## Background
A rehabilitation laboratory studies how people with paralysed legs can walk again. It needs a powered lower limb exoskeleton, worn from trunk to feet, for one test wearer with strong arms, who keeps the balance on two crutches. The control cabinet exists and stands beside the track. Its computer replays recorded gaits. It sends one position command for each powered joint and expects the joint's angle back, both as 3 to 9 V. It supplies electricity only: 24 V DC, 700 W.

## Goals
- Walk on the level, sit down, stand up and climb stairs of 180 mm.
- Move the hip from 15° back to 90° forward, and the knee from straight to 90°. Unloaded, the hip reaches 90°/s and the knee 160°/s.
- On a stair, leave no more than 600 N in all to the wearer's arms.
- Let the legs follow the wearer's sideways sway and small turns, and the feet settle on ground that slopes by 8°.
- Keep the toes from catching in swing.
- Never drop the wearer when power, a signal or a supply line fails. The wearer can reach a stop.

## Constraints
- One machine is built.
- Wearer: 80 kg; hip to knee 420 mm, knee to ankle 435 mm; clothed trunk 300 mm wide and 200 mm deep; shoes 108 mm wide.
- Mass at most 40 kg, carried to the floor by the machine and not by the wearer.
- Standing straight, at most 750 mm wide and 2 m high, for ordinary doors.
- Dry indoor use at 25 °C, in sessions of an hour.
- Life: 400,000 strides.
- This is a premium research machine. Safety and a short build time count for more than cost.

---

## What one leg has to carry

I budget 29 kg for the machine. With the wearer that is (80 + 29) × 9.81 = 1,070 N. The pieces add up to about 33 kg, so I check the loads at 1,110 N, all on one leg.

The stair sets the joint torque. With the foot on a 180 mm step and the shank upright, the thigh leans 55° and the knee lies 345 mm ahead of the hip. Hip and knee torque together, divided by 0.345 m, give the lift. The arms may take 600 N, so the leg must lift 510 N, which needs 176 N m from the two joints.

## Powering hip and knee

Four joints are driven: both hips and both knees. The other five axes of each leg follow on springs.

| Option | At the brief's limits | Result |
|---|---|---|
| Electric motor and 100:1 reducer on each joint | 117 N m needs about 1.6 N m at 2,700 rpm, at 75% efficiency, and a brake to hold the wearer | Loses: four motors, reducers and brakes sit at the joints |
| Cylinder on a crank | Over the hip's 105° the lever falls to 61% at both ends; full torque there needs a 34 mm crank and 55 mm of stroke | Loses: 16 mm more stroke, and the cylinder must swing |
| Cylinder, rack and pinion | Lever constant at 21 mm; 105° takes 38 mm, and I allow 44 mm for 120° | Chosen |
| Pump on the floor | Saves 3.2 kg of motor and pump | Loses: pressure hoses lie where the crutches land |

Bore 32, rod 12 and 6.9 MPa give 5,549 N pushing and 4,769 N pulling, so 117 and 100 N m. The knee straightens on the push stroke and the hip on the pull stroke.

## Keeping the rack in mesh

- **Teeth:** module 2, 21 teeth, 20 mm face. Root stress is 5,549 / (20 × 2 × 0.328) = 423 MPa, and 552 with the knee locked at 90 bar, so pinion and rack are case-hardened.
- **Rod:** it pushes on the rack's pitch line, so neither rod nor stays are bent.
- **Roller:** it backs the rack against 5,549 × tan 20° = 2.0 kN, or 1.0 kN on each 6001 bearing.
- **Stays:** at 90 bar each of the four carries 1.8 kN. Its 3.88 mm relief sees 153 MPa on top of its tightening, so I use 7075.
- **Hip bearings:** the hip has no second pivot. One-leg load acting 248 mm inboard gives 275 N m. Over bearings 43 mm apart that is 6.4 kN, and the teeth add up to 3.9 kN, when the joint is locked at 90 bar. The hip therefore has needle bearings 20 mm long, against 12 mm at the knee, where a plain inner pivot steadies the leg.

## Holding the wearer when something fails

A normally closed lock valve sits on each cylinder port, ahead of the hose, so a burst hose can't empty the cylinder. Its relief opens at 90 bar. The knee then holds 152 N m against bending and the hip 131 N m against folding, 30% more than the drives can lift.

A stop cuts the pump motor, shuts the lock valves and empties the accumulator. A command or angle outside 3 to 9 V does the same. The stop button is on the corset's left side. The knee's straight stop is inside the cylinder, where no finger reaches.

## Letting the leg sway and the foot settle

A hip with no sideways axis would make the wearer lift a whole side to shift weight. A free hinge with steel stops would knock at each step. I use a hinge that leans inward on a polyurethane spring at 90 mm radius: 365 N/mm gives 52 N m a degree. One-leg load is 1,110 × 0.184 = 204 N m, so the hip sinks 4° of its 6°.

At the ankle, a preloaded spring holds the toe up with 138 N × 26 mm = 3.6 N m. Foot, shoe and cage need about 1.5 N m (2.5 kg, 60 mm ahead of the axis). The foot rolls about a slanted axis, as the human ankle does.

## A frame slim enough to pass doors

The drives stand 248 mm from the middle. Their inner hubs end 27 mm outside the corset.

The hip beam is 31.75 × 1.6 tube. At the inner hip bar it sees 1,110 N × 221 mm = 246 N m, or 226 MPa. Aluminium 6061 keeps only about 100 MPa beside a weld, so its tubes would be much thicker. I choose 42CrMo4, welded, then hardened as whole frames to a yield of 750 MPa.

The power pack sits behind the shoulders on an arch that leans 21° forward. This brings the motor's middle 86 mm nearer the wearer.

## Making one of everything

With one machine a year, nothing may need a mould or die.

| Pieces | Material | Process | What it asks |
|---|---|---|---|
| Leg, hip and back tubes | 42CrMo4 | Sawn or bent, notched, welded | One bend radius a tube; saddles at joints |
| Bosses, hubs, stems | 42CrMo4 | Turned | Fits finished after hardening |
| Fork, spring and foot plates | 42CrMo4 | Laser | Flat shapes |
| Deck, ribs, back plate | S355 | Laser | Flat, welded on |
| Pinions, racks, rollers | 16MnCr5 | Turned or milled, hobbed (only the pinions), hardened, ground | Room for hob and wheel |
| Gear cases, manifold, supply block | 6061-T6 | Milled | Straight drillings |
| Barrels, glands | 6061-T6 | Turned, flanges milled | Square flanges |
| Stays, pistons | 7075-T6 | Turned | Round shapes |
| Corset, switch box | PA12 | Nylon powder printing | Corset wall 4 mm, front flaps 3 mm |
| Sensor brackets, control box | 5052-H32 | Laser and bend | Constant thickness |

## Oil, current and the tether

A 500 W motor turns a 1 mL pump at 3,500 rpm: 3.5 L/min. One swinging leg at the required speeds takes 2.8 + 1.6 = 4.4 L/min, so a 0.2 L accumulator must give the other 0.9. Four servo valves of 7.5 L/min sit on one manifold behind the corset. Pump, motor, valves, cooler, bearings and shoulder screws are bought.

The knee cylinders ride on the thighs, so no hose crosses a knee. Hoses pass the hips in slack loops. The tether has six plugs, each with its own poles or key, and hangs on a strain cord.

## Building it and getting back in

Frames are welded, hardened, finished at their fits and painted. The back frame first takes the power pack, the corset and the valves. Drives are closed and fitted into their forks. A hexagon shaft, set in retaining compound, then joins each drive to the next link. Legs, ankles and feet follow, then hoses and cables.

The sensor's bracket is held by the drive's own bolts, so the leg is propped before it comes off. Taking out a hexagon shaft means breaking the compound. Each drive has a grease nipple.

## Check against the brief

| Target | Verdict |
|---|---|
| Walk, sit, stand, climb 180 mm | To be tested with the wearer; from a seat both legs lift 930 N of 1,110 |
| Hip and knee range | Met: -20 to 100° and 0 to 105° |
| 90 and 160°/s | To be tested: needs the accumulator, whose gas charge has to be worked out for 15 mL a second |
| Arms at most 600 N on a stair | To be tested: 545 N at the accumulator's low end of 62 bar, before friction. If that takes more than 55 N of the lift, the pump must cut in at a higher pressure |
| Sway and turns | Met: hip 15° out, 6° in, ±10° of turn |
| 8° slope | Met by the ankle's travel: sideways, ±10° about the slanted axis would tilt the sole only 7.5°, so the roll plate's slot allows ±11°, for 7.5 × 1.1 = 8.25°. Whether the foot clears its ring there is still to be checked on the model. Up and down the slope: toe 13° down, 27° up |
| Toes clear | To be tested in swing: the spring's 3.6 N m is over twice the 1.5 that holds the foot up at rest |
| No drop on failure | To be tested: on a stair one locked leg holds 820 N, so the arms still carry 290. At 90 bar the roller bearings see 1.32 kN. A stumble is a shock, so they must be rated for 1.5 × 1.32 = 2.0 kN: a 608 has a static rating of only about 1.37, a 6001 has 2.36. The dowel below their 28 mm seats is set back to clear them |
| Stop within reach | Met: the button is at the wearer's left side, 223 mm above the hip axis |
| Wearer's sizes | Met: 420 and 435; 310 × 204 between pads; 116 for the shoe |
| 40 kg, carried to the floor | Met: about 33 kg by estimate, 4 over my budget, which leaves 7 for the guards and the larger cooler |
| 750 mm wide, 2 m high | Met: 648 and 1,795 |
| 24 V, 700 W | To be tested: unchecked, the machine would draw 29.9 A with everything on, or 718 W, and the motor 80 A for an instant as it starts. A bought motor controller therefore stands at the cabinet, in the tether's power line, and holds the motor to 26 A from its start on. With 2.9 A for the boards and 0.1 for itself that is 29 A, or 696 W. If the 4 W left don't cover the controller's tolerance, its limit must be set lower. Near 69 bar the pump then turns slightly slower |
| One-hour sessions | Missed: full flow makes 400 W of heat, and the cooler sheds 360 W at the 70 °C cut-out. A larger one of 12 W/K must replace it: 12 × 45 = 540 W, more than the motor's 500. How it fits between valves, cross tube and plug panel, with the hoses and cables that pass there, has to be worked out |
| 400,000 strides | To be tested: at 1,110 N and without crutches I estimate frame stress under 301 MPa, and 384 with the foot on one corner. The welds' fatigue strength has to be worked out against this before release, and tubes or plates made thicker where it falls short |
| Cost | Not costed |
| Short build time | Not shown: delivery times and shop hours have to be added up |

The rack runs open between the stays, and its toothed end comes out under the gear case as the hip bends or the knee straightens. Fingers must stay out of both places, and this need is missed. It takes guards between the stays and under the knee's gear case, and under the hip's a soft gaiter that folds up before the yoke bridge swings through. Their shapes and fixings have to be worked out, and the balance in a long step checked with their weight.

Weak spots: the frames are meant for a test programme, not years of daily use, and even its strides stay open until the welds are worked out. On stairs the wearer's arms carry nearly half the weight.

## Bare racks and a small cooler

The model that follows has neither the racks' guards nor the larger cooler. Both hold up its release, as do the welds until their fatigue strength is worked out.

design.py (build123d, millimetres) builds the pieces and their assembly, and ends with product, the parts list, where each made piece names the folder of its shop programs. Its other words: bodies: what moves as one, the first standing still; joins: how the copies of a body hold; joints: a tree, each at 0 in the pose drawn; stops: copies that meet at the end of a range; couples: gears, screws, belts and cables; springs: their two ends; cables: drawn only; order: each copy with the way it comes from, and how far; show: about six seconds of the product at work; bends: pressed aside as the other moves; yearly: how many are made in a year; spec: the ratings, loads, sizes and flows of such a product; drives: what moves each axis; tools: tool points with their payload; balances: it walks, flies, swims or balances. Part 1 of 5:

FILE: design.py
"""Tethered hydraulic walking exoskeleton. It stands facing -y; in the frames of its links x is forward and y to the wearer's left, and limbs are laid out for the left side."""
import math
from collections import defaultdict, namedtuple
from contextlib import contextmanager
from functools import cache

from build123d import *


X, Y, Z = Vector(1, 0, 0), Vector(0, 1, 0), Vector(0, 0, 1)
LEFT, RIGHT = 1, -1
SIDE = {LEFT: "left", RIGHT: "right"}


def sin(degrees):
    return math.sin(math.radians(degrees))


def cos(degrees):
    return math.cos(math.radians(degrees))


def tan(degrees):
    return math.tan(math.radians(degrees))


# A hole from its mouth "at"; d is the thread's major diameter where it has a pitch, and "thread" the tapped depth.
Bore = namedtuple("Bore", "at along d depth pitch thread reamed", defaults=(0, 0, False))
# A tube through its corner points; a notch is (point on the mating axis, that axis, the mating diameter).
Tube = namedtuple("Tube", "size points radius start end", defaults=(0, None, None))

# ---- Skeleton
THIGH, SHANK, ANKLE_HEIGHT = 420, 435, 140
DRIVE_Y = 248  # plane of the hip and knee drives
HIP_POSE, KNEE_POSE = {RIGHT: 17, LEFT: 9}, {RIGHT: 24, LEFT: 13}
TOE_UP = 7  # the springs hold the toe up in swing
HIP_Z = 995
HIP_RANGE, KNEE_RANGE, ABDUCTION_RANGE = (-20, 100), (0, 105), (-6, 15)  # a leg swung in stops just short of the other's inner ankle
SWIVEL_RANGE, PITCH_RANGE, ROLL_RANGE = (-10, 10), (-20, 20), (-11, 11)  # 11 about the slanted roll axis tilt the sole 8.25 sideways

# ---- Stock: tubes (diameter, wall) of chromium-molybdenum steel
# Tubes are bent annealed and TIG welded hot. Each frame is then hardened in air as one and tempered to 30 HRC, for a yield of 750 MPa
# With 1070 N on one leg and no crutch the frames stay under 290 MPa, the foot on one corner under 370. The welds' toes are dressed, for half a million strides on crutches, and crack-tested
GIRDER, BRIDGE, BEAM, HEAVY, STOUT = (31.75, 1.6), (25.4, 2.4), (25.4, 2), (22.225, 1.6), (22.225, 3)
POST, MAIN, GUARD, RAIL = (19.05, 2.4), (19.05, 1.6), (19.05, 1.2), (19.05, 0.9)
STRUT, CALF, LIGHT, SPAR, PROP, SLIM = (15.875, 3), (15.875, 2), (15.875, 1.6), (15.875, 1.2), (15.875, 0.9), (12.7, 1.6)
WELD_GAP, WELDED_PLAY, NOTCH_TRIM, LEAD_IN = 0.1, 0.3, 3, 0.5
SHEET, THIN, THICK = 2, 3, 4  # plate
PITCH = {3: 0.5, 4: 0.7, 5: 0.8, 6: 1, 8: 1.25}
CLEAR = {3: 3.4, 4: 4.5, 5: 5.5, 6: 6.6, 8: 9}
PORT, PORT_PITCH, PORT_THREAD, PORT_NOSE = 10, 1, 10, 8  # oil ports M10x1, ISO 9974, sealed on their flat faces

# ---- Drive: x forward, y along the joint, z toward the cylinder
HIP_SLANT, KNEE_SLANT = 17.5, 14
PRESSURE, HIP_SPEED, KNEE_SPEED = 6.9, 100, 180  # MPa, and degrees a second without load
RELIEF, PUMP_RELIEF, PORT_RELIEF = 75, 80, 90  # bar in the accumulator, at the pump and in a locked cylinder, which so holds 150 N m and then gives way
MODULE, TEETH, FACE, BACKLASH, PRESSURE_ANGLE = 2, 21, 20, 0.12, 20
PITCH_R, TOOTH_PITCH = MODULE * TEETH / 2, math.pi * MODULE
RACK_PER_DEGREE = math.radians(PITCH_R)
STROKE = RACK_PER_DEGREE * (HIP_RANGE[1] - HIP_RANGE[0])
RACK_BACK, RACK_GAPS, RACK_LENGTH, RACK_END = 12, 12, 97, -14  # RACK_END: its tip when drawn in
RACK_HEAD, RACK_HEAD_L = 6.5, 18  # the head that takes the rod stands this far past the pitch line
ROD_X = -PITCH_R  # the rod pushes along the pitch line, so neither it nor the stays are bent
JOURNAL, NEEDLE_OD, NEEDLE_L, HEX, HEX_PLAY = 20, 26, 12, 13, 0.05  # needle bearing HK2012 at the knee
HIP_BOSS = 8
THRUST_OD, THRUST_T = 32, 1
ROLLER_D, ROLLER_SHOULDER, BALL_ID, BALL_OD, BALL_WIDTH = 20, 15, 12, 28, 8  # ball bearing 6001
ROLLER_X = -PITCH_R - RACK_BACK - ROLLER_D / 2
CASE_HALF, CASE_REAR, CASE_BOTTOM, CASE_TOP, GUARD_R = 24, -64, -24, 30, 31
CASE_ROOM, PINION_ROOM, ROLLER_ROOM, BALL_LIP = 11.1, 24.5, 14.8, 22
SEAT_PRESS = 0.03  # needle cups and dowels are this much larger than their seats
BALL_SEAT, ROLLER_SEAT = BALL_OD + 0.02, BALL_ID + 0.005  # the ball bearings are tight on the roller (k5) and slip into the case, so the cover lifts off
RACK_WAY = (-34, -13.5)
CASE_EDGE, CASE_SKIN, SEAT_WALL = 0.8, 3, 4  # the edge leads the case into its fork; round the needle bearing's seat it is hollowed to a skin
CASE_SCREWS, CASE_COUNTERBORE = [(-57, -16), (-57, 20)], (9.5, 5.5)
BOLT_ANGLE, BOLTS, BOLT_HOLE, TONGUE_R, TONGUE_REAR = KNEE_SLANT, (38, 70), 8, 12, 2  # two fitted bolts in reamed holes lie on a line through the axis
NOSE_FRONT, NOSE_H, NIPPLE_RISE = 20, 22, 25  # the knee's tongue ends in a square nose; each guard has a grease nipple
BOLT_SHOULDER, BOLT_THREAD, BOLT_THREAD_L = 60, 6, 11  # shoulder screws ISO 7379, 8 x 60
BOLT_WASHER = (8.4, 16, 1.6)  # it carries the nut past the shoulder's end, so that the nut clamps fork and case
DOWEL, DOWEL_LENGTH = 6, 20
CASE_DOWELS = [(-48, -19), (sum(BOLTS) / 2 * sin(BOLT_ANGLE), sum(BOLTS) / 2 * cos(BOLT_ANGLE))]
STAY_D, STAY_SPAN, STAY_STUD, FLANGE, FLANGE_R = 8, 37, 9, 50, 5
STAYS = [(i * STAY_SPAN / 2, j * STAY_SPAN / 2) for i in (-1, 1) for j in (-1, 1)]
NECK_D, NECK_END, GLAND_SEAT, GLAND_FLANGE, BARREL_FLANGE, CAN_D, CAN_TOP = 30, 117, 175, 8, 6, 42, 258
BORE, ROD_D, PISTON_L, SPIGOT, OVERRUN = 32, 12, 12, 8, 0.5  # cylinder 32 H8, rod 12 f7
BARREL_SEAT = GLAND_SEAT + GLAND_FLANGE
BORE_TOP = BARREL_SEAT + SPIGOT + 45 + PISTON_L
PISTON_IN = BARREL_SEAT + SPIGOT + OVERRUN + STROKE  # the piston's underside when drawn in
ROD_LENGTH, ROD_STUD = PISTON_IN - RACK_END - RACK_LENGTH, 11
NUT_THREAD, NUT_PITCH, NUT_FLANGE, NUT_REACH, SEAL_OD, SEAL_L = 24, 1.5, 4, 17, 20, 5  # rod seal 12 x 20 x 5
WIPER_OD, WIPER_L, OIL_WAY, ROD_PORT_Z, PORT_FLAT, COLLAR_D, COLLAR_L = 18, 3.5, 14, 163, 15.5, 36, 22
PISTON_RING, GLAND_RING, STUD_RING = (27, 3), (29, 2), (6, 1.5)  # O-rings, bore and cord
HUB_D, HUB_L, HUB_GAP, HUB_EDGE, HUB_SCREW_IN = 25, 27, 0.5, 0.3, 5.5  # the knee's hubs leave a land for a 2 mm fillet on each side of their tubes
HUB_END = CASE_HALF + HUB_GAP + HUB_L
HUB_Y, HUB_SCREW_Y, HEX_LENGTH = HUB_END - HUB_L / 2, HUB_END - HUB_SCREW_IN, 2 * HUB_END
POT_D, POT_L, POT_Y, POT_BUSH, POT_SHAFT, POT_REACH = 35, 18, HUB_END + 6.5, 10, 6, 21
SENSOR_SCREW_L = 10
BRACKET_T, BRACKET_W, BRACKET_RISER, BRACKET_ENDS = 2, 26, 22, (-13, BOLTS[1] + 9)
LUG_T, LUG_R, LUG_TOP, TUBE_END, BAR_R = 5, 13, 104, 84, 12
FORK_PLAY = 0.2  # a side, for the case to slide in; the bolts spring the fork shut
LUG_Y = CASE_HALF + FORK_PLAY + LUG_T / 2

# ---- Passive pivots: shoulder screws ISO 7379, 10 x 40, seated in a bored socket, in flanged bushes 10 x 12 x 9
PIN_D, PIN_L, PIN_SEAT, PIN_THREAD, BUSH_OD, BUSH_FLANGE = 10, 30, 10, 13, 12, 1
BOSS_D, PIN_BOSS_L, PIN_BOSS_EDGE, END_PLAY = 20, 26, 2, 0.1
LONG_BOSS_L = 31  # the gimbal's rear pivot carries a thick plate beside its tube
FLOAT = 0.8  # the second pivot of gimbal, knee and foot floats this far each way, since welded frames stray
PIVOT_GAP = END_PLAY + BUSH_FLANGE
BUSH_BOSS_L = PIN_L - 2 * PIVOT_GAP
ON_PIN_BOSS, ON_BUSH_BOSS = -15, 15  # where tubes land, from the pivot's face
ON_REAR_PIN_BOSS, ON_FRONT_PIN_BOSS, ON_REAR_BUSH_BOSS, ON_HEEL_PIN_BOSS = -17.5, -13, 18.3, -16.5
Spring = namedtuple("Spring", "piece wire outside coils free fitted")
CENTRING, TOE_LIFT, HIP_SPRING = Spring("Centring spring", 2.2, 15, 7, 39, 33), Spring("Pitch spring", 2.5, 18, 8.5, 53, 42), Spring("Abduction spring", 3.5, 21, 5, 39, 36)
# One preloaded spring lies in a window of both plates at the radius "window", and a screw's head in a curved slot at the radius "stop" ends the travel.
# "fixed" and "slotted" are the plates' thicknesses, "rim" their width beside the window and "edge" beside the slot
Limit = namedtuple("Limit", "spring window stop screw fixed slotted rim edge")
ABDUCTION = Limit(HIP_SPRING, 26, 60, 6, 5, 5, 12, 5)  # 0.7 N m a degree outward
SWIVEL = Limit(CENTRING, 30, 50, 5, THICK, THICK, 7, 4)  # 65 N m at the stop
ANKLE_PITCH = Limit(TOE_LIFT, 26, 52, 6, THICK, 5, 12, 6)  # 160 N m, and 3.6 of preload to hold up the foot
ANKLE_ROLL = Limit(CENTRING, 26, 48, 6, THICK, THICK, 7, 5)  # 80 N m, with all the weight on one end of the toe bar
# Inward the hip leans from the start on a polyurethane spring, ISO 10069-1, between an anvil on each plate. At 365 N/mm it gives 52 N m a degree:
# the wearer on one leg (204 N m) sinks 3.9 degrees into it, and the screw ends its slot only at 320 N m
BUFFER_D, BUFFER_BORE, BUFFER_L, BUFFER_R, BUFFER_INSET, BUFFER_PEG = 25, 10.5, 32, 90, 4, (10.8, 6)  # it is set in to clear the knee's barrel
ANVIL_D, ANVIL_T, ANVIL_LEG = 28, 3, (6, 15)  # the leg behind an anvil is so wide at its tip and its root
WINDOW_PLAY, WINDOW_CORNER, PIP_W, PIP_L, RIM, STOP_HEAD, STOP_PLAY = 1, 1.5, 4, 3, 5, {5: 8.5, 6: 10}, 0.4

# ---- Hip gimbal and thigh, from the hip axis
CRANK, CRANK_T, CRANK_R = 52, 5, 17
CRANK_Y = CASE_HALF + HIP_BOSS + 1 + CRANK_T / 2
BRIDGE_Y, REAR_ARM_Y = (184, 289), 196
GIMBAL_CENTRE, GIMBAL_TILT, GIMBAL_REAR, GIMBAL_FRONT, GIMBAL_BEND = Vector(0, 184, -100), 9, 105, 120, 40
GIMBAL_AXIS = Vector(cos(GIMBAL_TILT), 0, sin(GIMBAL_TILT))
REAR_PIVOT, FRONT_PIVOT = GIMBAL_CENTRE - GIMBAL_AXIS * GIMBAL_REAR, GIMBAL_CENTRE + GIMBAL_AXIS * GIMBAL_FRONT
SWIVEL_D, SWIVEL_TOP, SWIVEL_L, SWIVEL_ARMS, HIP_STEM, HIP_BUSH = 35, -108, 41, -126, 25, 28
HIP_BUSH_L, HIP_BUSH_FLANGE, HIP_BUSH_EDGE = 11.5, 1.5, 1.5  # flanged bushes 25 x 28 x 11.5, and the chamfer for the bend under their flange
HIP_STEM_BORE = (17.5, 30)
HEAD_T, HEAD_R, HEAD_MIDDLE_R, SWIVEL_WASHER = 8, 14, 20, (8.4, 32, 2)
HEAD_TOP = SWIVEL_TOP - SWIVEL_L - HIP_BUSH_FLANGE - THICK
SWIVEL_GAP = END_PLAY + HIP_BUSH_FLANGE
STEM_TOP = SWIVEL_TOP + SWIVEL_GAP + WELDED_PLAY
HIP_STEM_L = STEM_TOP - HEAD_TOP + HEAD_T
FORK_LENGTH = THIGH + HEAD_TOP - TUBE_END
KNEE_PIVOT_Y, THIGH_HOOP_Z, THIGH_HOOP_BACK = 66, -265, -85

# ---- Shank, from the knee axis
UPRIGHT_Y, INNER_Y = DRIVE_Y - HUB_Y, KNEE_PIVOT_Y + PIN_BOSS_L / 2
BRACE_BEND_Z, BRACE_END_Z, CALF_Z, CALF_BACK = -135, -183, -145, -75
KNUCKLE_D, KNUCKLE_TOP, KNUCKLE_NECK, KNUCKLE_SHOULDER, KNUCKLE_CORE = 26, 72, 18, 20, 10
ANKLE_STEM, ANKLE_BUSH, ANKLE_STEM_L, KNUCKLE_DEPTH, ANKLE_STEM_BORE = 18, 20, 40, 43, 8  # bushes 18 x 20
STEM_COLLAR, STEM_COLLAR_L, STEM_PLUG_L, KEEPER_Z, KEEPER_GROOVE = 26, 4, 14, 20, (15, 3.4)
KEEPER_L, KEEPER_DOG, KEEPER_SUNK = 6, (2.5, 2), -0.8  # its dog runs in the stem's groove
SLOT_T, SLOT_W, SLOT_R, TANG_W, TANG_L = 5, 10.4, 12, 12.8, 16
SLOT_HALF = (UPRIGHT_Y - INNER_Y + SLOT_T / 2) * tan(SWIVEL_RANGE[1]) + PIN_D / 2 / cos(SWIVEL_RANGE[1])
ANCHOR_Z, ANCHOR_D, ANCHOR_L, ANCHOR_NECK, RETURN_Y = 63, 5, 28, 3.2, 63  # the return spring of the ankle's swivel
RETURN_WIRE, RETURN_OD, RETURN_COILS, RETURN_FREE = 1.8, 14, 19, 61
RETURN_FITTED = ANCHOR_Z + (ANCHOR_NECK + PIN_D) / 2 + RETURN_WIRE  # its hooks lie round the anchor pin and the pivot screw in the slot

# ---- Ankle ring and foot cage, from the ankle axis with the sole level
PITCH_PIVOT_Y = UPRIGHT_Y + KNUCKLE_NECK / 2 + 2.5 + ANKLE_PITCH.slotted + PIVOT_GAP
RING_SLOPE, RING_DROP, RING_INNER_Y, RING_BEND, TOE_BEND = 38, 22, 102, 30, 24
RING_ALONG, RING_UP = Vector(cos(RING_SLOPE), 0, sin(RING_SLOPE)), Vector(-sin(RING_SLOPE), 0, cos(RING_SLOPE))
INSTEP_PIVOT = RING_ALONG * 82 + Y * 126 - RING_UP * RING_DROP
HEEL_PIVOT = RING_ALONG * -138 + Y * 180 - RING_UP * RING_DROP
ROLL_AXIS = (INSTEP_PIVOT - HEEL_PIVOT).normalized()  # as the subtalar joint lies
RING_FRONT, RING_REAR = INSTEP_PIVOT + ROLL_AXIS * ON_PIN_BOSS, HEEL_PIVOT - ROLL_AXIS * ON_HEEL_PIN_BOSS
RING_LUG_T, RING_LUG_R, ROLL_SPRING_RISE = 12, 10, 20
HEEL_OUTLINE = [(-59, 39, 3), (-58, 4, 14), (-74, -44, -12), (RING_REAR.X, RING_REAR.Z, 10), (-42, -78, -14), (14, -48, 12),
                (46, -22, -16), (68, -12, 3), (RING_FRONT.X, RING_FRONT.Z, 12), (54, 36, 10), (24, 24, 16), (-27, 24, -12)]  # round centres; negative: hollow
HEEL_HOLES = [(-56, 9, 20), (-48, -20, 19), (-28, -3, 20), (24, -2, 14), (24, 23, 21), (58, 8, 17), (-34, -46, 16)]
SOLE_TREAD, SOLE_T = 2, 2
SOLE_TOP = -ANKLE_HEIGHT + SOLE_TREAD + SOLE_T
TOE_X, TOE_INNER, TOE_OUTER, TOE_LINK_Y = 98, (88, -16), (217, -46), 137  # 116 clear, for a shoe of 108
SHOE_Y, SHOE_HEEL_X = (TOE_INNER[0] + TOE_OUTER[0]) / 2, -35  # where the heel bears
# Three box tubes (width, height, wall, corner) lie flush on the sole, along its waist and across it under the heel and the ball: the shoe stands level on them
SOLE_RIB, HEEL_RIB_L, TOE_RIB_L, SOLE_LAND = (20, 10, 1, 1.5), 45, 150, 2.5
HEEL_PAD, TOE_PAD = (24, 22, 36), (28, 34, 22)  # the sole's pads under heel post and inner toe: so far behind, ahead and wide
# Hook-and-loop straps, taken off with the wearer: the two tubes (x, y, diameter) that their eyes go round, how far the band stands out, its corners' radius and its width
Strap = namedtuple("Strap", "eyes reach radius width")
THIGH_STRAP = Strap([(0, KNEE_PIVOT_Y - PIN_L / 2, LIGHT[0]), (0, DRIVE_Y - LUG_Y, MAIN[0])], 75, 62, 38)
SHIN_STRAP = Strap([(0, INNER_Y, PROP[0]), (0, UPRIGHT_Y, POST[0])], 58, 44, 38)
HEEL_STRAP = Strap([(TOE_X, TOE_INNER[0], SLIM[0]), (TOE_X, TOE_OUTER[0], SLIM[0])], -58, 60, 22)
STRAP_EYE, STRAP_NECK, STRAP_T, THIGH_STRAP_Z, SHIN_STRAP_Z, HEEL_STRAP_Z = 22, 17, 1.5, -304, -100, -104

# ---- Back frame, from the middle of the hip axis
SPINE_X, ARCH_Y, ARCH_KINK, ARCH_LEAN, ARCH_TOP, ARCH_BEND = -135, 140, 440, 21, 285, 57
POST_END, SOCKET_TUBE, SOCKET_TUBE_L = 169, (22.225, 1.5), 30  # where the arch stands on its posts
HOOP_Y, HOOP_Z, HOOP_BEND, BEAM_X, BEAM_END = 200, 120, 50, 15, 283
PLATE_BACK = SPINE_X + MAIN[0] / 2
HOOP_X = PLATE_BACK - BEAM[0] / 2
LOWER_CROSS_Z, UPPER_CROSS = 412, 135
BACK_PLATE_W, BACK_PLATE_Z, BACK_WINDOWS = 106, (108, 422), [(209, 142), (346, 108)]
BACK_RAIL, BACK_SCREW_Y, BACK_SCREW_Z = 17, 45, (150, 372)
HANGER, HANGER_HOLE = (22, 26), 10  # the eye on the arch that it hangs by when unworn
SIDE_PLATE_X, SIDE_PLATE_Z, SIDE_MIDDLE, SIDE_SCREW_X, SIDE_SCREW_Z = (-7, 35), (100, 162), 11, 10, 152
PANEL_FACE, PANEL_Y, PANEL_Z, SOCKET_D = SPINE_X - MAIN[0] / 2 - SHEET, (-150, -72), (277, 367), 14
SOCKET_PITCH, CORD_HOLE = 32, ((-134, 284), 5)  # a finger passes between the lock rings; the hole takes the tether's strain cord
SOCKETS = [(-101 + i * SOCKET_PITCH / 2, 322 + j * SOCKET_PITCH) for j in (1, 0, -1) for i in (-1, 1)]
# No plug of the tether goes into another's socket: each has its own poles or key
POLES = {"Power": "1 pole, 100 A, key A", "Return": "1 pole, 100 A, key B", "Feed": "2 poles, 5 A", "Loop": "12 poles, 2 A", "Command": "6 poles, 3 A", "Signal": "8 poles, 2 A"}
TANK_X, TANK_Y, TANK_D, TANK_L = -160, -92, 64, 88
SHELF_Z = LOWER_CROSS_Z + MAIN[0] / 2

CORSET_BACK, CORSET_FRONT, CORSET_Y, CORSET_WALL, CORSET_SLIT = PLATE_BACK + THIN, 104, 169, 4, 8
FLAP_WALL, FLAP_EASE = 3, 4.5  # ahead of the side bolts the wall thins, so that 65 N bends each flap 45 open for the wearer
BUSK_Y = (72, 78)  # along the slit the flaps have the full wall again, for the buckles, and it runs out between these widths
CORSET_ROWS = [(248, CORSET_Y, 112, 73), (264, 168, 113, 76), (305, 162, 115, 96), (385, 163, 108, 104), (450, 164, 108, 104)]  # height, half width, back and front radius
CORSET_LOW, FRONT_HEM, CORSET_RIM, CORSET_HIGH = 96, 159, 385, 445
WEBBING_W, WEBBING_T, BELT_Z, BELT_RIVETS_X = 30, 2, (233, 186), (3, 23)
BELT_TAIL, BELT_BACK, BELT_TIP = 60, 50, 15  # degrees round the corset's corners: 110 of tail lies past the buckle
STRAP_Y, STRAP_RIVETS_Z, FRONT_RIM, BUCKLE_Z, BELT_BUCKLE_Y = 30, (436, 427), 364, 348, 63
CHEST_Z, CHEST_ENDS, CHEST_RIVET_Y, CHEST_RIVET_PITCH = 310, (-64, 96), -52, 16  # a short strap ties the flaps together at the chest
CORSET_STUDS, STUD_R, STUD_RISE = [(-29, 350), (16, 348), (16, 267)], 4, 1.5
BUCKLE_POSTS, BUCKLE_L, BUCKLE_H, BUCKLE_THREAD, BUCKLE_WASHER = 37, 30, 9, 6, (3.2, 9, 0.8)
BACKING_W, BACKING_T, PAD_T, BACK_PAD, SIDE_PAD = 16, 2, 10, (130, 254), (54, 70)  # the pads lie round strips and screw heads and stand 4.7 above them
SIDE_PAD_Z, PAD_PLAY = 135, 1
FRONT_PAD_Y, FRONT_PAD_Z, FRONT_PAD_T = (5, 74), (FRONT_HEM + 1, FRONT_RIM - 4), 4  # it stands above the buckles' screws
SWITCH_D, SWITCH_BOX, SWITCH_BOX_AT, SWITCH_WALL, SWITCH_PITCH, SWITCH_CABLE_Z, SWITCH_SCREWS = 16, (40, 74, 40), (11, 207), 2.5, 32, 14, [(-13, -30), (13, 30)]

# ---- Power pack: z up the leaning arch from its kink, x forward of it
DECK_UNDER, DECK_T = 149, 2.5
DECK_TOP = DECK_UNDER + DECK_T
DECK_OUTLINE = [(16, -126, 6), (16, 130, 6), (-136, 130, 8), (-136, 36, 10), (-149, 14, 25), (-149, -74, 50), (-58, -74, 8), (-58, -126, 8)]
DECK_WINDOWS = [((-70, 90), (94, 64)), ((-17, -7), (46, 44)), ((-26, -95), (34, 44))]  # under box, supply block and contactor
RIB_Y, RIB_END = (-70, 50), -112
MOTOR_AT, MOTOR_D, MOTOR_L, MOTOR_PILOT, MOTOR_PCD, SHAFT_D = (-106, -14), 78, 136, 30, 60, 8
ADAPTER_FLANGE, ADAPTER_D, ADAPTER_L, ADAPTER_BORE, PUMP_PCD = (72, 6), 48, 52, 22, 36
ADAPTER_WAIST, ADAPTER_WAIST_Z = 30, (-34, -7)
ADAPTER_SPIGOT, PILOT_SEAT, PILOT_FLOOR = (36, DECK_T - 0.2), MOTOR_PILOT + 0.03, -0.5  # it reaches through the deck and centres the motor on the pump
# Jaw coupling of size 9; its spider takes 0.13 of offset between the shafts
COUPLING_D, COUPLING_HUB, COUPLING_GAP, SPIDER_T, JAW_BORE = 20, 10, 10, 8, 9
COUPLING_Z, COUPLING_SCREWS, COUPLING_SCREW_L, FLAT_DEPTH = 24, (COUPLING_GAP + COUPLING_HUB) / 2, 5, 0.5
PUMP_W, PUMP_L = 48, 50
ACCUMULATOR_AT, ACCUMULATOR_D, ACCUMULATOR_L, ACCUMULATOR_NECK, ACCUMULATOR_NECK_L = (-40, 104), 56, 140, 18, 14
BLOCK_AT, BLOCK_X, BLOCK_W, BLOCK_H = (-30, -7), (-16, 42), 76, 42
BLOCK_P, BLOCK_T, BLOCK_ROW, BLOCK_RISER, GALLERY, CROSS_WAY, RISER_WAY = 9, 27, 18, 28, 8, 7, 6  # heights of the pressure and tank ways
CARTRIDGE, CARTRIDGE_PITCH, CARTRIDGE_NOSE, CARTRIDGE_DEPTH, CARTRIDGE_STUD = 16, 1.5, 10, 28, 9
# A cartridge's cavity from its mouth: a recess for the O-ring of ISO 6149 M16, the thread, a chamber that the tank way crosses, a lead-in, and the reamed seat of the nose
CAVITY_RECESS, CAVITY_THREAD, CAVITY_CHAMBER, CAVITY_LEAD, CAVITY_DEPTH, CAVITY_CONE = (17.2, 2.8), 11.5, 19, 11.5, 30, 30
MOUTH_RING, NOSE_RING, CARTRIDGE_NECK, NOSE_GROOVE, NOSE_RING_DEPTH = (13.3, 2.2), (7.5, 1.5), 13.8, (7.6, 2.1), 25
BLOCK_SCREWS = [(12, -31), (12, 31)]
CONTACTOR_AT, FUSE_AT, BASE_SCREWS, BASE_T = (-26, -78), (-26, -112), 24, 5
BOX_AT, BOX, BOX_T, BOX_WINDOW = (-70, 81), (130, 96), 1, (70, 36)
# The grease nipples on the guards, DIN 71412 A
GREASE_D = 6  # thread, major diameter
GREASE_DEEP = 5.5  # length of the thread
GREASE_AF = 7  # hexagon, across flats
GREASE_BODY = 3  # height of the hexagon
GREASE_ANGLE = 0  # the head's lean from the thread's axis
GREASE_Z = 3  # height at which the head's axis leaves the thread's
GREASE_OUT = 0  # along the head's axis to its foot
GREASE_HEAD = 6.5  # diameter of the head's bead, which the coupler grips
# The short and the long hexagon standoffs under and between the boards
SHORT_M = 3  # both threads, major diameter
SHORT_PITCH = 0.5  # thread pitch
SHORT_L = 8  # length of the hexagon, the height that it gives
SHORT_STUD = 6  # stud length
SHORT_AF = 5.5  # width across flats
SHORT_DEPTH = 6  # female thread depth
LONG_M = 3  # both threads, major diameter
LONG_PITCH = 0.5  # thread pitch
LONG_L = 20  # length of the hexagon, the height that it gives
LONG_STUD = 6  # stud length
LONG_AF = 5.5  # width across flats
LONG_DEPTH = 6  # female thread depth
BOARD, BOARD_T, BOARD_HOLES, SPACERS, LAMP_AT = (120, 86), 1.6, (108, 74), (SHORT_L, LONG_L, LONG_L), (40, -34)
# The boards' latched plugs, Micro-Fit 3.0, in one row at the window. No two have the same number of poles; name, poles and the leads that each gathers
JOINT_NAMES = ["right hip", "right knee", "left knee", "left hip"]
PLUG_X, PLUG_PITCH, PLUG_BODY, PLUG_GAP, PLUG_Z = -59.5, 3, 3.65, 1.65, 2.2
PEG_D, PEG_BACK, PEG_INSET = 3, 4.6, 2.15  # the pegs that hold each plug to its board
AMPLIFIER_PLUGS = [("tether", 14, ["commands", "angles", "watch out"]), ("servos", 8, [f"{joint} servo" for joint in JOINT_NAMES]),
                   ("sensors", 10, [*[f"{joint} angle" for joint in JOINT_NAMES], "pressure transducer"])]
STOP_PLUGS = [("tether", 16, ["feed", "loop", "watch in"]), ("switches", 6, ["switches"]),
              ("coils", 12, [*[f"{joint} locks" for joint in JOINT_NAMES], "dump valve", "relief valve", "contactor coil", "fan", "temperature switch", "pressure contact"])]
BOX_H = BOX_T + sum(SPACERS) + 2 * BOARD_T
BOX_SCREWS = [(i * BOARD_HOLES[0] / 2, j * BOARD_HOLES[1] / 2) for i in (-1, 1) for j in (-1, 1)]
# Valve manifold, z out of its valve face; the pads are ISO 10372-01
MANIFOLD, MANIFOLD_Z, VALVE_X = (190, 48, 34), 229, (-69, -23, 23, 69)
PAD_CIRCLE, PAD_PORT, PAD_SCREWS, VALVE = 12.2, 3.5, (23.8, 26.2), (34, 38, 34)
GALLERY_Y, GALLERY_DEPTH, SERVICE_DEPTH = 8.5, 15.5, 26
MANIFOLD_SCREWS = [(i * 46, j * 18) for i in (-1, 1) for j in (-1, 1)]
MANIFOLD_POCKET, MANIFOLD_POCKETS, MANIFOLD_POCKET_DEPTH = (22, 24), (-46, 0, 46), 11  # in its back
SERVICE_TURN, SENSOR_L = 35, 22
LOCK_D, LOCK_H, LOCK_COIL, LOCK_REACH = 18, 18, 32, 20  # a banjo valve on each cylinder port, its coil opposite its hose
LOCK_TURN = 20  # at the knee the coils are turned clear of the hip's plates and the thigh hoop
DRAIN_D, DRAIN_REACH, DRAIN_TEES = 7, 14, (21.5, 29.5)  # each lock valve's relief opens into a drain that runs through it, to two tees on the manifold's return
COOLER, COOLER_Z, COOLER_GAP, FAN_T, COOLER_EARS = (80, 92, 22), 336, 16, 20, [(-48, 0), (48, 0)]  # behind the corset's back
ELBOW_H, ELBOW_REACH, NIPPLE_L = 12, 20, 20
CLIP_W, CLIP_T, CLIP_SCREW_X, CLIP_GAP, THIGH_CLIP_Z, SHANK_CLIP_Z = 12, 0.8, 15, 2, -240, -215  # band clips on the inner thigh tube and the shank's upright


# ---- Tubes, in the frame of their link
def notch(point, axis, d):
    return Vector(point), Vector(axis).normalized(), d


def toward(a, b, size, radius, corners, start=None, end=None):
    """A tube from a to b; start and end give the axis and diameter of what it is notched to there."""
    return Tube(size, [Vector(p) for p in (a, *corners, b)], radius, start and notch(a, *start), end and notch(b, *end))


PACK = Plane((SPINE_X, 0, ARCH_KINK), x_dir=(cos(ARCH_LEAN), 0, -sin(ARCH_LEAN)), z_dir=(sin(ARCH_LEAN), 0, cos(ARCH_LEAN)))
ARCH_CROWN = PACK.from_local_coords((0, 0, ARCH_TOP))
ARCH_FOOT = PACK.from_local_coords((0, 0, POST_END))
BACK_POST = Tube(GUARD, [Vector(SPINE_X, 0, HOOP_Z), PACK.origin, ARCH_FOOT], ARCH_BEND, notch((HOOP_X, 0, HOOP_Z), Y, BEAM[0]))
ARCH = toward(ARCH_FOOT + Y * ARCH_Y, ARCH_FOOT - Y * ARCH_Y, RAIL, ARCH_BEND, [ARCH_CROWN + Y * ARCH_Y, ARCH_CROWN - Y * ARCH_Y])
ARCH_SOCKET = toward(ARCH_FOOT - PACK.z_dir * SOCKET_TUBE_L / 2, ARCH_FOOT + PACK.z_dir * SOCKET_TUBE_L / 2, SOCKET_TUBE, 0, [])
CROSS_TUBE = toward((0, -ARCH_Y, 0), (0, ARCH_Y, 0), RAIL, 0, [], (Z, MAIN[0]), (Z, MAIN[0]))
PELVIC_HOOP = toward((BEAM_X, HOOP_Y, HOOP_Z), (BEAM_X, -HOOP_Y, HOOP_Z), BEAM, HOOP_BEND, [(HOOP_X, HOOP_Y, HOOP_Z), (HOOP_X, -HOOP_Y, HOOP_Z)], (Y, GIRDER[0]), (Y, GIRDER[0]))
HIP_BEAM = toward((BEAM_X, CORSET_Y + THIN, HOOP_Z), (BEAM_X, BEAM_END, HOOP_Z), GIRDER, 0, [])
YOKE_BRIDGE = toward((0, BRIDGE_Y[0], -CRANK), (0, BRIDGE_Y[1], -CRANK), BRIDGE, 0, [])
YOKE_REAR_ARM = toward((0, REAR_ARM_Y, -CRANK), REAR_PIVOT - GIMBAL_AXIS * ON_REAR_PIN_BOSS, STOUT, GIMBAL_BEND, [(-96, REAR_ARM_Y, -46)], (Y, BRIDGE[0]), (GIMBAL_AXIS, BOSS_D))
YOKE_FRONT_ARM = toward((0, 255, -CRANK), FRONT_PIVOT + GIMBAL_AXIS * ON_FRONT_PIN_BOSS, HEAVY, GIMBAL_BEND, [(100, 255, -60)], (Y, BRIDGE[0]), (GIMBAL_AXIS, BOSS_D))
HOOP_REAR_END, HOOP_FRONT_END = REAR_PIVOT - GIMBAL_AXIS * ON_REAR_BUSH_BOSS, FRONT_PIVOT + GIMBAL_AXIS * ON_BUSH_BOSS
HOOP_REAR_ARM = toward((0, DRIVE_Y, SWIVEL_ARMS), HOOP_REAR_END, STOUT, GIMBAL_BEND, [HOOP_REAR_END + Y * 68], (Z, SWIVEL_D), (GIMBAL_AXIS, BOSS_D))
HOOP_FRONT_ARM = toward((0, DRIVE_Y, SWIVEL_ARMS), HOOP_FRONT_END, HEAVY, GIMBAL_BEND, [HOOP_FRONT_END + Vector(0, 68, -26)], (Z, SWIVEL_D), (GIMBAL_AXIS, BOSS_D))
THIGH_INNER_Y = KNEE_PIVOT_Y - PIN_L / 2
THIGH_HOOP = toward((0, DRIVE_Y - LUG_Y, THIGH_HOOP_Z), (0, THIGH_INNER_Y, -THIGH), SPAR, 28,
                    [(THIGH_HOOP_BACK, 182, THIGH_HOOP_Z), (THIGH_HOOP_BACK, THIGH_INNER_Y, THIGH_HOOP_Z), (0, THIGH_INNER_Y, THIGH_HOOP_Z)], (Z, MAIN[0]), (Y, BOSS_D))
STEM_Z = -SHANK + KNUCKLE_TOP + BUSH_FLANGE
SHANK_UPRIGHT = toward((0, UPRIGHT_Y, 0), (0, UPRIGHT_Y, STEM_Z + STEM_COLLAR_L), POST, 0, [], (Y, HUB_D))
SHANK_BRACE = toward((0, DRIVE_Y + HUB_Y, 0), (0, UPRIGHT_Y, BRACE_END_Z), MAIN, 38, [(0, DRIVE_Y + HUB_Y, BRACE_BEND_Z)], (Y, HUB_D), (Z, MAIN[0]))
INNER_UPRIGHT = toward((0, INNER_Y, 0), (0, INNER_Y, -SHANK + SLOT_R), PROP, 0, [], (Y, BOSS_D))
CALF_HOOP = toward((0, UPRIGHT_Y, CALF_Z), (0, INNER_Y, CALF_Z), SPAR, 28, [(CALF_BACK, UPRIGHT_Y, CALF_Z), (CALF_BACK, INNER_Y, CALF_Z)], (Z, MAIN[0]), (Z, LIGHT[0]))
INSTEP_TUBE = toward(RING_FRONT, (RING_FRONT.X, PITCH_PIVOT_Y, RING_FRONT.Z), GUARD, 0, [], (ROLL_AXIS, BOSS_D))
HEEL_TUBE = toward(RING_REAR, (RING_REAR.X, PITCH_PIVOT_Y, RING_REAR.Z), CALF, 0, [], (ROLL_AXIS, BOSS_D))
RING_TUBE = toward(RING_FRONT, RING_REAR, SPAR, RING_BEND, [Vector(RING_FRONT.X, RING_INNER_Y, RING_FRONT.Z) - RING_ALONG * 26, (RING_REAR.X, RING_INNER_Y, RING_REAR.Z)],
                   (ROLL_AXIS, BOSS_D), (ROLL_AXIS, BOSS_D))
TOE_HOOP = toward((TOE_X, TOE_INNER[0], SOLE_TOP), (TOE_X, TOE_OUTER[0], SOLE_TOP), SLIM, TOE_BEND, [(TOE_X, *TOE_INNER), (TOE_X, *TOE_OUTER)])
TOE_BAR = TOE_HOOP.points[2] - TOE_HOOP.points[1]
TOE_LINK = toward(INSTEP_PIVOT + ROLL_AXIS * 18, TOE_HOOP.points[1] + TOE_BAR * ((TOE_LINK_Y - TOE_INNER[0]) / TOE_BAR.Y), LIGHT, 0, [], (ROLL_AXIS, BOSS_D), (TOE_BAR, SLIM[0]))
POST_TOP, POST_UP = HEEL_PIVOT - ROLL_AXIS * 17, (Z - ROLL_AXIS * ROLL_AXIS.Z).normalized()  # the post stands square to its boss, and is mitred on the sole
POST_L, POST_MITRE = (POST_TOP.Z - SOLE_TOP) / POST_UP.Z, abs(POST_UP.get_angle(Z))
POST_FOOT = POST_TOP - POST_UP * POST_L
HEEL_POST = toward(POST_TOP, POST_FOOT, STRUT, 0, [], (ROLL_AXIS, BOSS_D))


# ---- Features that many pieces share
def half_section(profile):
    """Half the section of a round piece, from (radius, z) points."""
    return Plane.XZ * Face(Wire.make_polygon(profile))


def corners(points):
    """A face from corner points (x, y, radius)."""
    edges, ends = [], []
    for before, (x, y, r), after in zip(points[-1:] + points[:-1], points, points[1:] + points[:1]):
        here = Vector(x, y)
        a, b = (Vector(before[:2]) - here).normalized(), (Vector(after[:2]) - here).normalized()
        reach = r / tan(abs(a.get_angle(b)) / 2)
        ends.append((here + a * reach, here + b * reach))
        if r:
            edges.append(Edge.make_tangent_arc(here + a * reach, -a, here + b * reach))
    edges += [Edge.make_line(p[1], q[0]) for p, q in zip(ends, ends[1:] + ends[:1]) if (p[1] - q[0]).length > 1e-6]
    face = Face(Wire(edges))
    return face if face.normal_at().Z > 0 else -face


def panel(xs, zs, radius):
    return corners([(xs[0], zs[0], radius), (xs[1], zs[0], radius), (xs[1], zs[1], radius), (xs[0], zs[1], radius)])


def round_about(circles):
    """A face bounded as by a belt that runs anticlockwise round circles (x, y, radius), and behind those of negative radius."""
    runs = []
    for (x0, y0, r0), (x1, y1, r1) in zip(circles, circles[1:] + circles[:1]):
        turn = math.atan2(y1 - y0, x1 - x0) - math.acos((r0 - r1) / math.hypot(x1 - x0, y1 - y0))
        out = Vector(math.cos(turn), math.sin(turn))
        runs.append((Vector(x0, y0) + out * r0, Vector(x1, y1) + out * r1))
    edges = [Edge.make_line(*run) for run in runs]
    edges += [Edge.make_tangent_arc(p[1], p[1] - p[0], q[0]) for p, q in zip(runs, runs[1:] + runs[:1]) if (p[1] - q[0]).length > 1e-6]
    face = Face(Wire(edges))
    return face if face.normal_at().Z > 0 else -face


def pierce(spots, d):
    with Locations(*spots):
        Circle(d / 2, mode=Mode.SUBTRACT)


def tapped(at, along, d, thread, depth=0, pitch=0):
    pitch = pitch or PITCH[d]
    return Bore(Vector(at), Vector(along), d, depth or thread + 3 * pitch, pitch, thread)


def tap_drill(hole):
    return round((hole.d - hole.pitch) * 10 + 1e-6) / 10


def drill(holes):
    """Cuts drilled and tapped holes, with the drill's point, into the part that is being built."""
    for hole in holes:
        r = (tap_drill(hole) if hole.pitch else hole.d) / 2
        steps = [(hole.d / 2, 0), (hole.d / 2, hole.thread), (r, hole.thread)] if hole.pitch else [(r, 0)]
        section = half_section([(0, 0), *steps, (r, hole.depth), (0, hole.depth + r / tan(59))])
        add(Plane(hole.at, z_dir=hole.along) * Solid.revolve(section, 360, Axis.Z), mode=Mode.SUBTRACT)


def through_plate(spots, d, thickness):
    """Holes tapped through a plate that lies in XZ."""
    return [tapped((x, -thickness / 2, z), Y, d, thickness + 2 * PITCH[d]) for x, z in spots]


def stub(at, way, d, length):
    with Locations(Plane(at, z_dir=way)):
        Cylinder(d / 2, length, align=(Align.CENTER, Align.CENTER, Align.MIN))


def countersink(mouth, end):
    """A lead-in at each end of a bore along z."""
    for way in (-1, 1):
        revolve(half_section([(0, way * end), (mouth / 2, way * end), (0, way * (end - mouth / 2))]), Axis.Z, mode=Mode.SUBTRACT)


def ring_profile(bore, outside, z0, z1, mouth=LEAD_IN):
    a, b = bore / 2, outside / 2
    return [(a + mouth, z0), (b - LEAD_IN, z0), (b, z0 + LEAD_IN), (b, z1 - LEAD_IN), (b - LEAD_IN, z1), (a + mouth, z1), (a, z1 - mouth), (a, z0 + mouth)]


def tube_plane(tube):
    """A tube's own frame: z along its first straight, x toward its first bend or along its first notch."""
    a, b, *rest = tube.points
    z = (b - a).normalized()
    x = rest[0] - b if rest else tube.start[1] if tube.start else X
    return Plane(a, x_dir=x - z * x.dot(z), z_dir=z)


def tube_as_made(tube, side=LEFT):
    """The tube in its own frame, with the ears of its notches trimmed; the right one is the mirror image."""
    plane = tube_plane(tube)

    def own(point):
        p = plane.to_local_coords(point)
        return Vector(p.X, side * p.Y, p.Z)

    points = [own(p) for p in tube.points]
    for end, inward, cut in ((0, 1, tube.start), (-1, -2, tube.end)):
        if cut:
            points[end] += (points[inward] - points[end]).normalized() * NOTCH_TRIM
    cuts = [cut and (own(cut[0]), own(plane.origin + cut[1]), round((cut[2] + WELD_GAP) * 20) / 20) for cut in (tube.start, tube.end)]
    return Tube(tube.size, points, tube.radius, *cuts)


def notched_tube(tube, side=LEFT, holes=()):
    (d, wall), points, radius, *cuts = tube_as_made(tube, side)
    with BuildPart() as part:
        with BuildSketch(Plane(points[0])):
            Circle(d / 2)
            Circle(d / 2 - wall, mode=Mode.SUBTRACT)
        if radius:
            with BuildLine() as path:
                FilletPolyline(*points, radius=radius)
            sweep(path=path.wire())
        else:
            extrude(amount=(points[1] - points[0]).length)
        for point, axis, size in filter(None, cuts):
            with Locations(Plane(point, z_dir=axis)):
                Cylinder(size / 2, 2.4 * d, rotation=(0, 0, 37), mode=Mode.SUBTRACT)
        drill(holes)
    return part.part


def strip(points, radii, thickness):
    """The section of a bent strip, which lies to the left of its corner points; radii are the inside ones."""
    points = [Vector(p) for p in points]
    ways = [(b - a).normalized() for a, b in zip(points, points[1:])]
    lefts = [Z.cross(way) for way in ways]
    near, far = [(points[0].X, points[0].Y, 0)], [(*tuple(points[0] + lefts[0] * thickness)[:2], 0)]
    for point, r, a, b, way in zip(points[1:], radii, lefts, lefts[1:], ways[1:]):
        turns_left = a.dot(way) > 0
        near.append((point.X, point.Y, r + thickness * turns_left))
        far.append((*tuple(point + (a + b) * (thickness / (1 + a.dot(b))))[:2], r + thickness * (not turns_left)))
    return corners([*near, (points[-1].X, points[-1].Y, 0), (*tuple(points[-1] + lefts[-1] * thickness)[:2], 0), *far[::-1]])


# ---- Drive
def tooth_gap():
    """One flank of a pinion tooth as (radius, degrees from the tooth's middle), from the root to the tip."""
    base = PITCH_R * cos(PRESSURE_ANGLE)

    def involute(r):
        roll = math.acos(base / r)
        return math.degrees(math.tan(roll) - roll)

    half = 90 / TEETH - math.degrees(BACKLASH / 2 / PITCH_R) + involute(PITCH_R)
    flank = [(r, half - involute(r)) for r in (base + 0.05, base + 0.5, PITCH_R, PITCH_R + MODULE / 2, PITCH_R + MODULE)]
    return [(PITCH_R - 1.25 * MODULE, half + 2.4), (PITCH_R - 1.1 * MODULE, half + 0.6), *flank]


PINION_END = CASE_HALF + HUB_GAP - WELDED_PLAY


def pinion_with_journals(end):
    flank = tooth_gap()
    with BuildPart() as pinion:
        with BuildSketch():
            with BuildLine():
                for k in range(TEETH):
                    up, down, onward = ([(r * cos(a), r * sin(a)) for r, half in flank for a in [360 * turn / TEETH + way * half]] for turn, way in ((k, -1), (k, 1), (k + 1, -1)))
                    for side in (up, down):
                        ThreePointArc(*side[:3])
                        Spline(*side[2:])
                    RadiusArc(up[-1], down[-1], -PITCH_R - MODULE)
                    RadiusArc(down[0], onward[0], -flank[0][0])
            make_face()
        extrude(amount=FACE / 2, both=True)
        Cylinder(JOURNAL / 2, 2 * end)
        chamfer(pinion.edges().group_by(Axis.Z)[0] + pinion.edges().group_by(Axis.Z)[-1], LEAD_IN)
        with BuildSketch():
            RegularPolygon((HEX + HEX_PLAY) / 2, 6, major_radius=False)
        extrude(amount=end, both=True, mode=Mode.SUBTRACT)
        countersink(HEX_MOUTH, end)
    return pinion.part


@cache
def make_pinion():
    return pinion_with_journals(PINION_END)


@cache
def make_hip_pinion():
    return pinion_with_journals(PINION_END + HIP_BOSS)


RACK_HOLE = tapped((0, 0, RACK_LENGTH), -Z, 8, ROD_STUD + 1.5, 16)


def rack_outline(stock=0):
    back, head = -RACK_BACK - stock, RACK_LENGTH - RACK_HEAD_L
    return corners([(back, 0, 0), (MODULE, 0, 0), (MODULE, head - 1, 6.5), (RACK_HEAD, head + 3.5, 0), (RACK_HEAD, RACK_LENGTH, 0), (back, RACK_LENGTH, 0)])

@cache
def make_rack():
    half = TOOTH_PITCH / 4 + BACKLASH / 2
    mouth, root = half + MODULE * tan(PRESSURE_ANGLE), half - 1.25 * MODULE * tan(PRESSURE_ANGLE)
    with BuildPart() as rack:
        with BuildSketch(Plane.XZ):
            add(rack_outline())
            with Locations(*[(0, (k + 0.5) * TOOTH_PITCH) for k in range(RACK_GAPS)]):
                add(corners([(MODULE, -mouth, 0), (MODULE, mouth, 0), (-1.25 * MODULE, root, 0.5), (-1.25 * MODULE, -root, 0.5)]), mode=Mode.SUBTRACT)
        extrude(amount=FACE / 2, both=True)
        drill([RACK_HOLE])
    return rack.part


ROLLER_END, ROLLER_STEP = CASE_ROOM + BALL_WIDTH, CASE_ROOM - END_PLAY / 2
ROLLER_HALF = [(ROLLER_D / 2, FACE / 2 - LEAD_IN), (ROLLER_D / 2 - LEAD_IN, FACE / 2), (ROLLER_SHOULDER / 2, FACE / 2), (ROLLER_SHOULDER / 2, ROLLER_STEP),
               (ROLLER_SEAT / 2, ROLLER_STEP), (ROLLER_SEAT / 2, ROLLER_END - LEAD_IN), (ROLLER_SEAT / 2 - LEAD_IN, ROLLER_END)]


@cache
def make_roller():
    with BuildPart() as roller:
        revolve(half_section([(0, -ROLLER_END), *[(r, -z) for r, z in ROLLER_HALF[::-1]], *ROLLER_HALF, (0, ROLLER_END)]), Axis.Z)
    return roller.part


def on_bolt_line(distance, angle=BOLT_ANGLE, ahead=0):
    return distance * sin(angle) + ahead * cos(angle), distance * cos(angle) - ahead * sin(angle)


def case_outline(nose):
    top, guard = BOLTS[1] + TONGUE_R, GUARD_R + 4
    x, z = on_bolt_line(math.sqrt(guard**2 - (TONGUE_R + 4) ** 2), ahead=TONGUE_R + 4)
    square = [(*on_bolt_line(s, ahead=ahead), r) for s, ahead, r in ((top - NOSE_H - 3.5, TONGUE_R + 3.5, -3.5), (top - NOSE_H + 2, NOSE_FRONT - 2, 2), (top - 2, NOSE_FRONT - 2, 2))]
    return round_about([(CASE_REAR + 3, CASE_BOTTOM + 3, 3), (-math.sqrt(guard**2 - (4 - CASE_BOTTOM) ** 2) - 0.5, CASE_BOTTOM - 4, -4), (0, 0, GUARD_R), (x, z + 0.5, -4), *square * nose,
                        (*on_bolt_line(BOLTS[1]), TONGUE_R), (TONGUE_REAR + 12, 50, 12), (TONGUE_REAR - 1.5, CASE_TOP + 3.5, -3.5), (CASE_REAR + 3, CASE_TOP - 3, 3)])


HOLLOW_W, HOLLOW_ARC, REAR_HOLLOW = 10.5, (-145, 45), ((-50, -28), (0, 26), 6.5)
HOLLOW_R = NEEDLE_OD / 2 + SEAT_WALL + HOLLOW_W / 2
GREASE_WAY = Vector(cos(NIPPLE_RISE), 0, sin(NIPPLE_RISE))
GREASE_HOLE = tapped(GREASE_WAY * GUARD_R + Y * CASE_ROOM / 2, -GREASE_WAY, 6, 7.5, 8)
DOWEL_SEAT = {RIGHT: DOWEL - SEAT_PRESS, LEFT: DOWEL + 0.02}


def case_stay_holes(side):
    return [tapped((ROD_X + x, y, CASE_TOP), -Z, 5, STAY_STUD + 1.5, 13) for x, y in STAYS if y * side > 0]


def case_edge_holes(side):
    return case_stay_holes(side) + [GREASE_HOLE] * (side == LEFT)


def case_screw_holes(side):
    if side == LEFT:
        return [Bore(Vector(x, 0, z), Y, CLEAR[5], CASE_HALF) for x, z in CASE_SCREWS]
    return [tapped((x, 0, z), -Y, 5, 14, 18) for x, z in CASE_SCREWS]


def case_half(side, boss=0):
    with BuildPart() as case:
        extrude(Plane.XZ * case_outline(nose=not boss), CASE_HALF, Y * side)
        chamfer(case.faces().sort_by(Axis((0, 0, 0), Y * side))[-1].edges(), CASE_EDGE)
        if boss:
            stub(Y * side * CASE_HALF, Y * side, NEEDLE_OD + 2 * SEAT_WALL, boss)
        with BuildSketch(Plane.XZ):
            SlotArc(Edge.make_circle(HOLLOW_R, start_angle=HOLLOW_ARC[0], end_angle=HOLLOW_ARC[1]), HOLLOW_W)
        extrude(amount=CASE_HALF - CASE_SKIN, both=True, mode=Mode.SUBTRACT)
        with BuildSketch(Plane.XZ):
            Circle(PINION_ROOM)
            with Locations((ROLLER_X, 0)):
                Circle(ROLLER_ROOM)
            with Locations((sum(RACK_WAY) / 2, 0)):
                Rectangle(RACK_WAY[1] - RACK_WAY[0], 2 * (GUARD_R + 1))
            add(panel(*REAR_HOLLOW))
        extrude(amount=CASE_ROOM, both=True, mode=Mode.SUBTRACT)
        with BuildSketch(Plane.XZ):
            with Locations((ROLLER_X, 0)):
                Circle(BALL_SEAT / 2)
        extrude(amount=ROLLER_END, both=True, mode=Mode.SUBTRACT)
        with BuildSketch(Plane.XZ):
            Circle((NEEDLE_OD - SEAT_PRESS) / 2)
            for spots, d in (([(ROLLER_X, 0)], BALL_LIP), (CASE_DOWELS, DOWEL_SEAT[side]), ([on_bolt_line(s) for s in BOLTS], BOLT_HOLE)):
                with Locations(*spots):
                    Circle(d / 2)
        extrude(amount=CASE_HALF + boss, both=True, mode=Mode.SUBTRACT)
        for x, d in ((0, NEEDLE_OD), (ROLLER_X, BALL_OD)):
            with Locations(Plane((x, side * CASE_ROOM, 0), z_dir=Y * side)):
                Cone(d / 2 + LEAD_IN, d / 2, LEAD_IN, align=(Align.CENTER, Align.CENTER, Align.MIN), mode=Mode.SUBTRACT)
        drill(case_edge_holes(side) + case_screw_holes(side))
        if side == LEFT:
            with Locations(*[Plane((x, CASE_HALF, z), z_dir=Y) for x, z in CASE_SCREWS]):
                Cylinder(CASE_COUNTERBORE[0] / 2, 2 * CASE_COUNTERBORE[1], mode=Mode.SUBTRACT)
    return case.part


@cache
def make_gear_case():
    return case_half(RIGHT)


@cache
def make_gear_case_cover():
    return case_half(LEFT)


@cache
def make_hip_gear_case():
    return case_half(RIGHT, HIP_BOSS)


@cache
def make_hip_gear_case_cover():
    return case_half(LEFT, HIP_BOSS)


def stud_profile(d, length, shoulder):
    """A threaded end from its tip (z = 0) to the shoulder, with its relief."""
    core, relief = d / 2 - 0.7 * PITCH[d], 2 * PITCH[d]
    return [(core, 0), (d / 2, core - d / 2), (d / 2, relief - length), (core, relief - length), (core, -length), (shoulder / 2 - LEAD_IN, -length), (shoulder / 2, -length - LEAD_IN)]


STAY_L = GLAND_SEAT - CASE_TOP
STAY_HOLE = tapped((0, 0, STAY_L), -Z, 5, 13)


@cache
def make_stay():
    with BuildPart() as stay:
        foot = [(r, -STAY_STUD - z) for r, z in stud_profile(5, STAY_STUD, STAY_D)]
        revolve(half_section([(0, -STAY_STUD), *foot, (STAY_D / 2, STAY_L - LEAD_IN), (STAY_D / 2 - LEAD_IN, STAY_L), (0, STAY_L)]), Axis.Z)
        drill([STAY_HOLE, STAY_TOMMY])
    return stay.part


STAY_TOMMY = Bore(Vector(-STAY_D / 2, 0, 14), X, 2.5, STAY_D + 1)  # for the bar that screws it home


@cache
def make_piston_rod():
    end = stud_profile(8, ROD_STUD, ROD_D)
    with BuildPart() as rod:
        revolve(half_section([(0, -ROD_STUD), *[(r, -ROD_STUD - z) for r, z in end], *[(r, ROD_LENGTH + ROD_STUD + z) for r, z in end[::-1]], (0, ROD_LENGTH + ROD_STUD)]), Axis.Z)
        drill([ROD_TOMMY])
    return rod.part


ROD_TOMMY = Bore(Vector(0, -ROD_D / 2, 10), Y, 4, ROD_D + 1)  # for the bar that tightens it in rack and piston


PISTON_D, PISTON_GROOVE, GLAND_GROOVE = BORE - 0.1, 4.2, 2.8
STUD_SEAL_ROOM = (8.7, 2.3)  # an O-ring in the stud's relief shuts the way along the thread
STUD_LEAD_L, STUD_LEAD_ANGLE, STUD_LEAD_R = 0.8, 20, 0.2  # a lead-in with rounded edges takes the oiled ring in as the piston is screwed on
PISTON_HOLES = [tapped((0, 0, PISTON_L), -Z, 8, PISTON_L + 2.5), *[Bore(Vector(x, 0, PISTON_L), -Z, 3, 3) for x in (-9, 9)]]


def stud_seal_outline():
    r, depth = STUD_SEAL_ROOM[0] / 2, STUD_SEAL_ROOM[1]
    lead_in = [(r + STUD_LEAD_L * tan(STUD_LEAD_ANGLE), 0, STUD_LEAD_R), (r, STUD_LEAD_L, STUD_LEAD_R)]
    return corners([(0, -1, 0), (ROD_D / 2, 0, 0), *lead_in, (r, depth, 0), (0, depth, 0)])
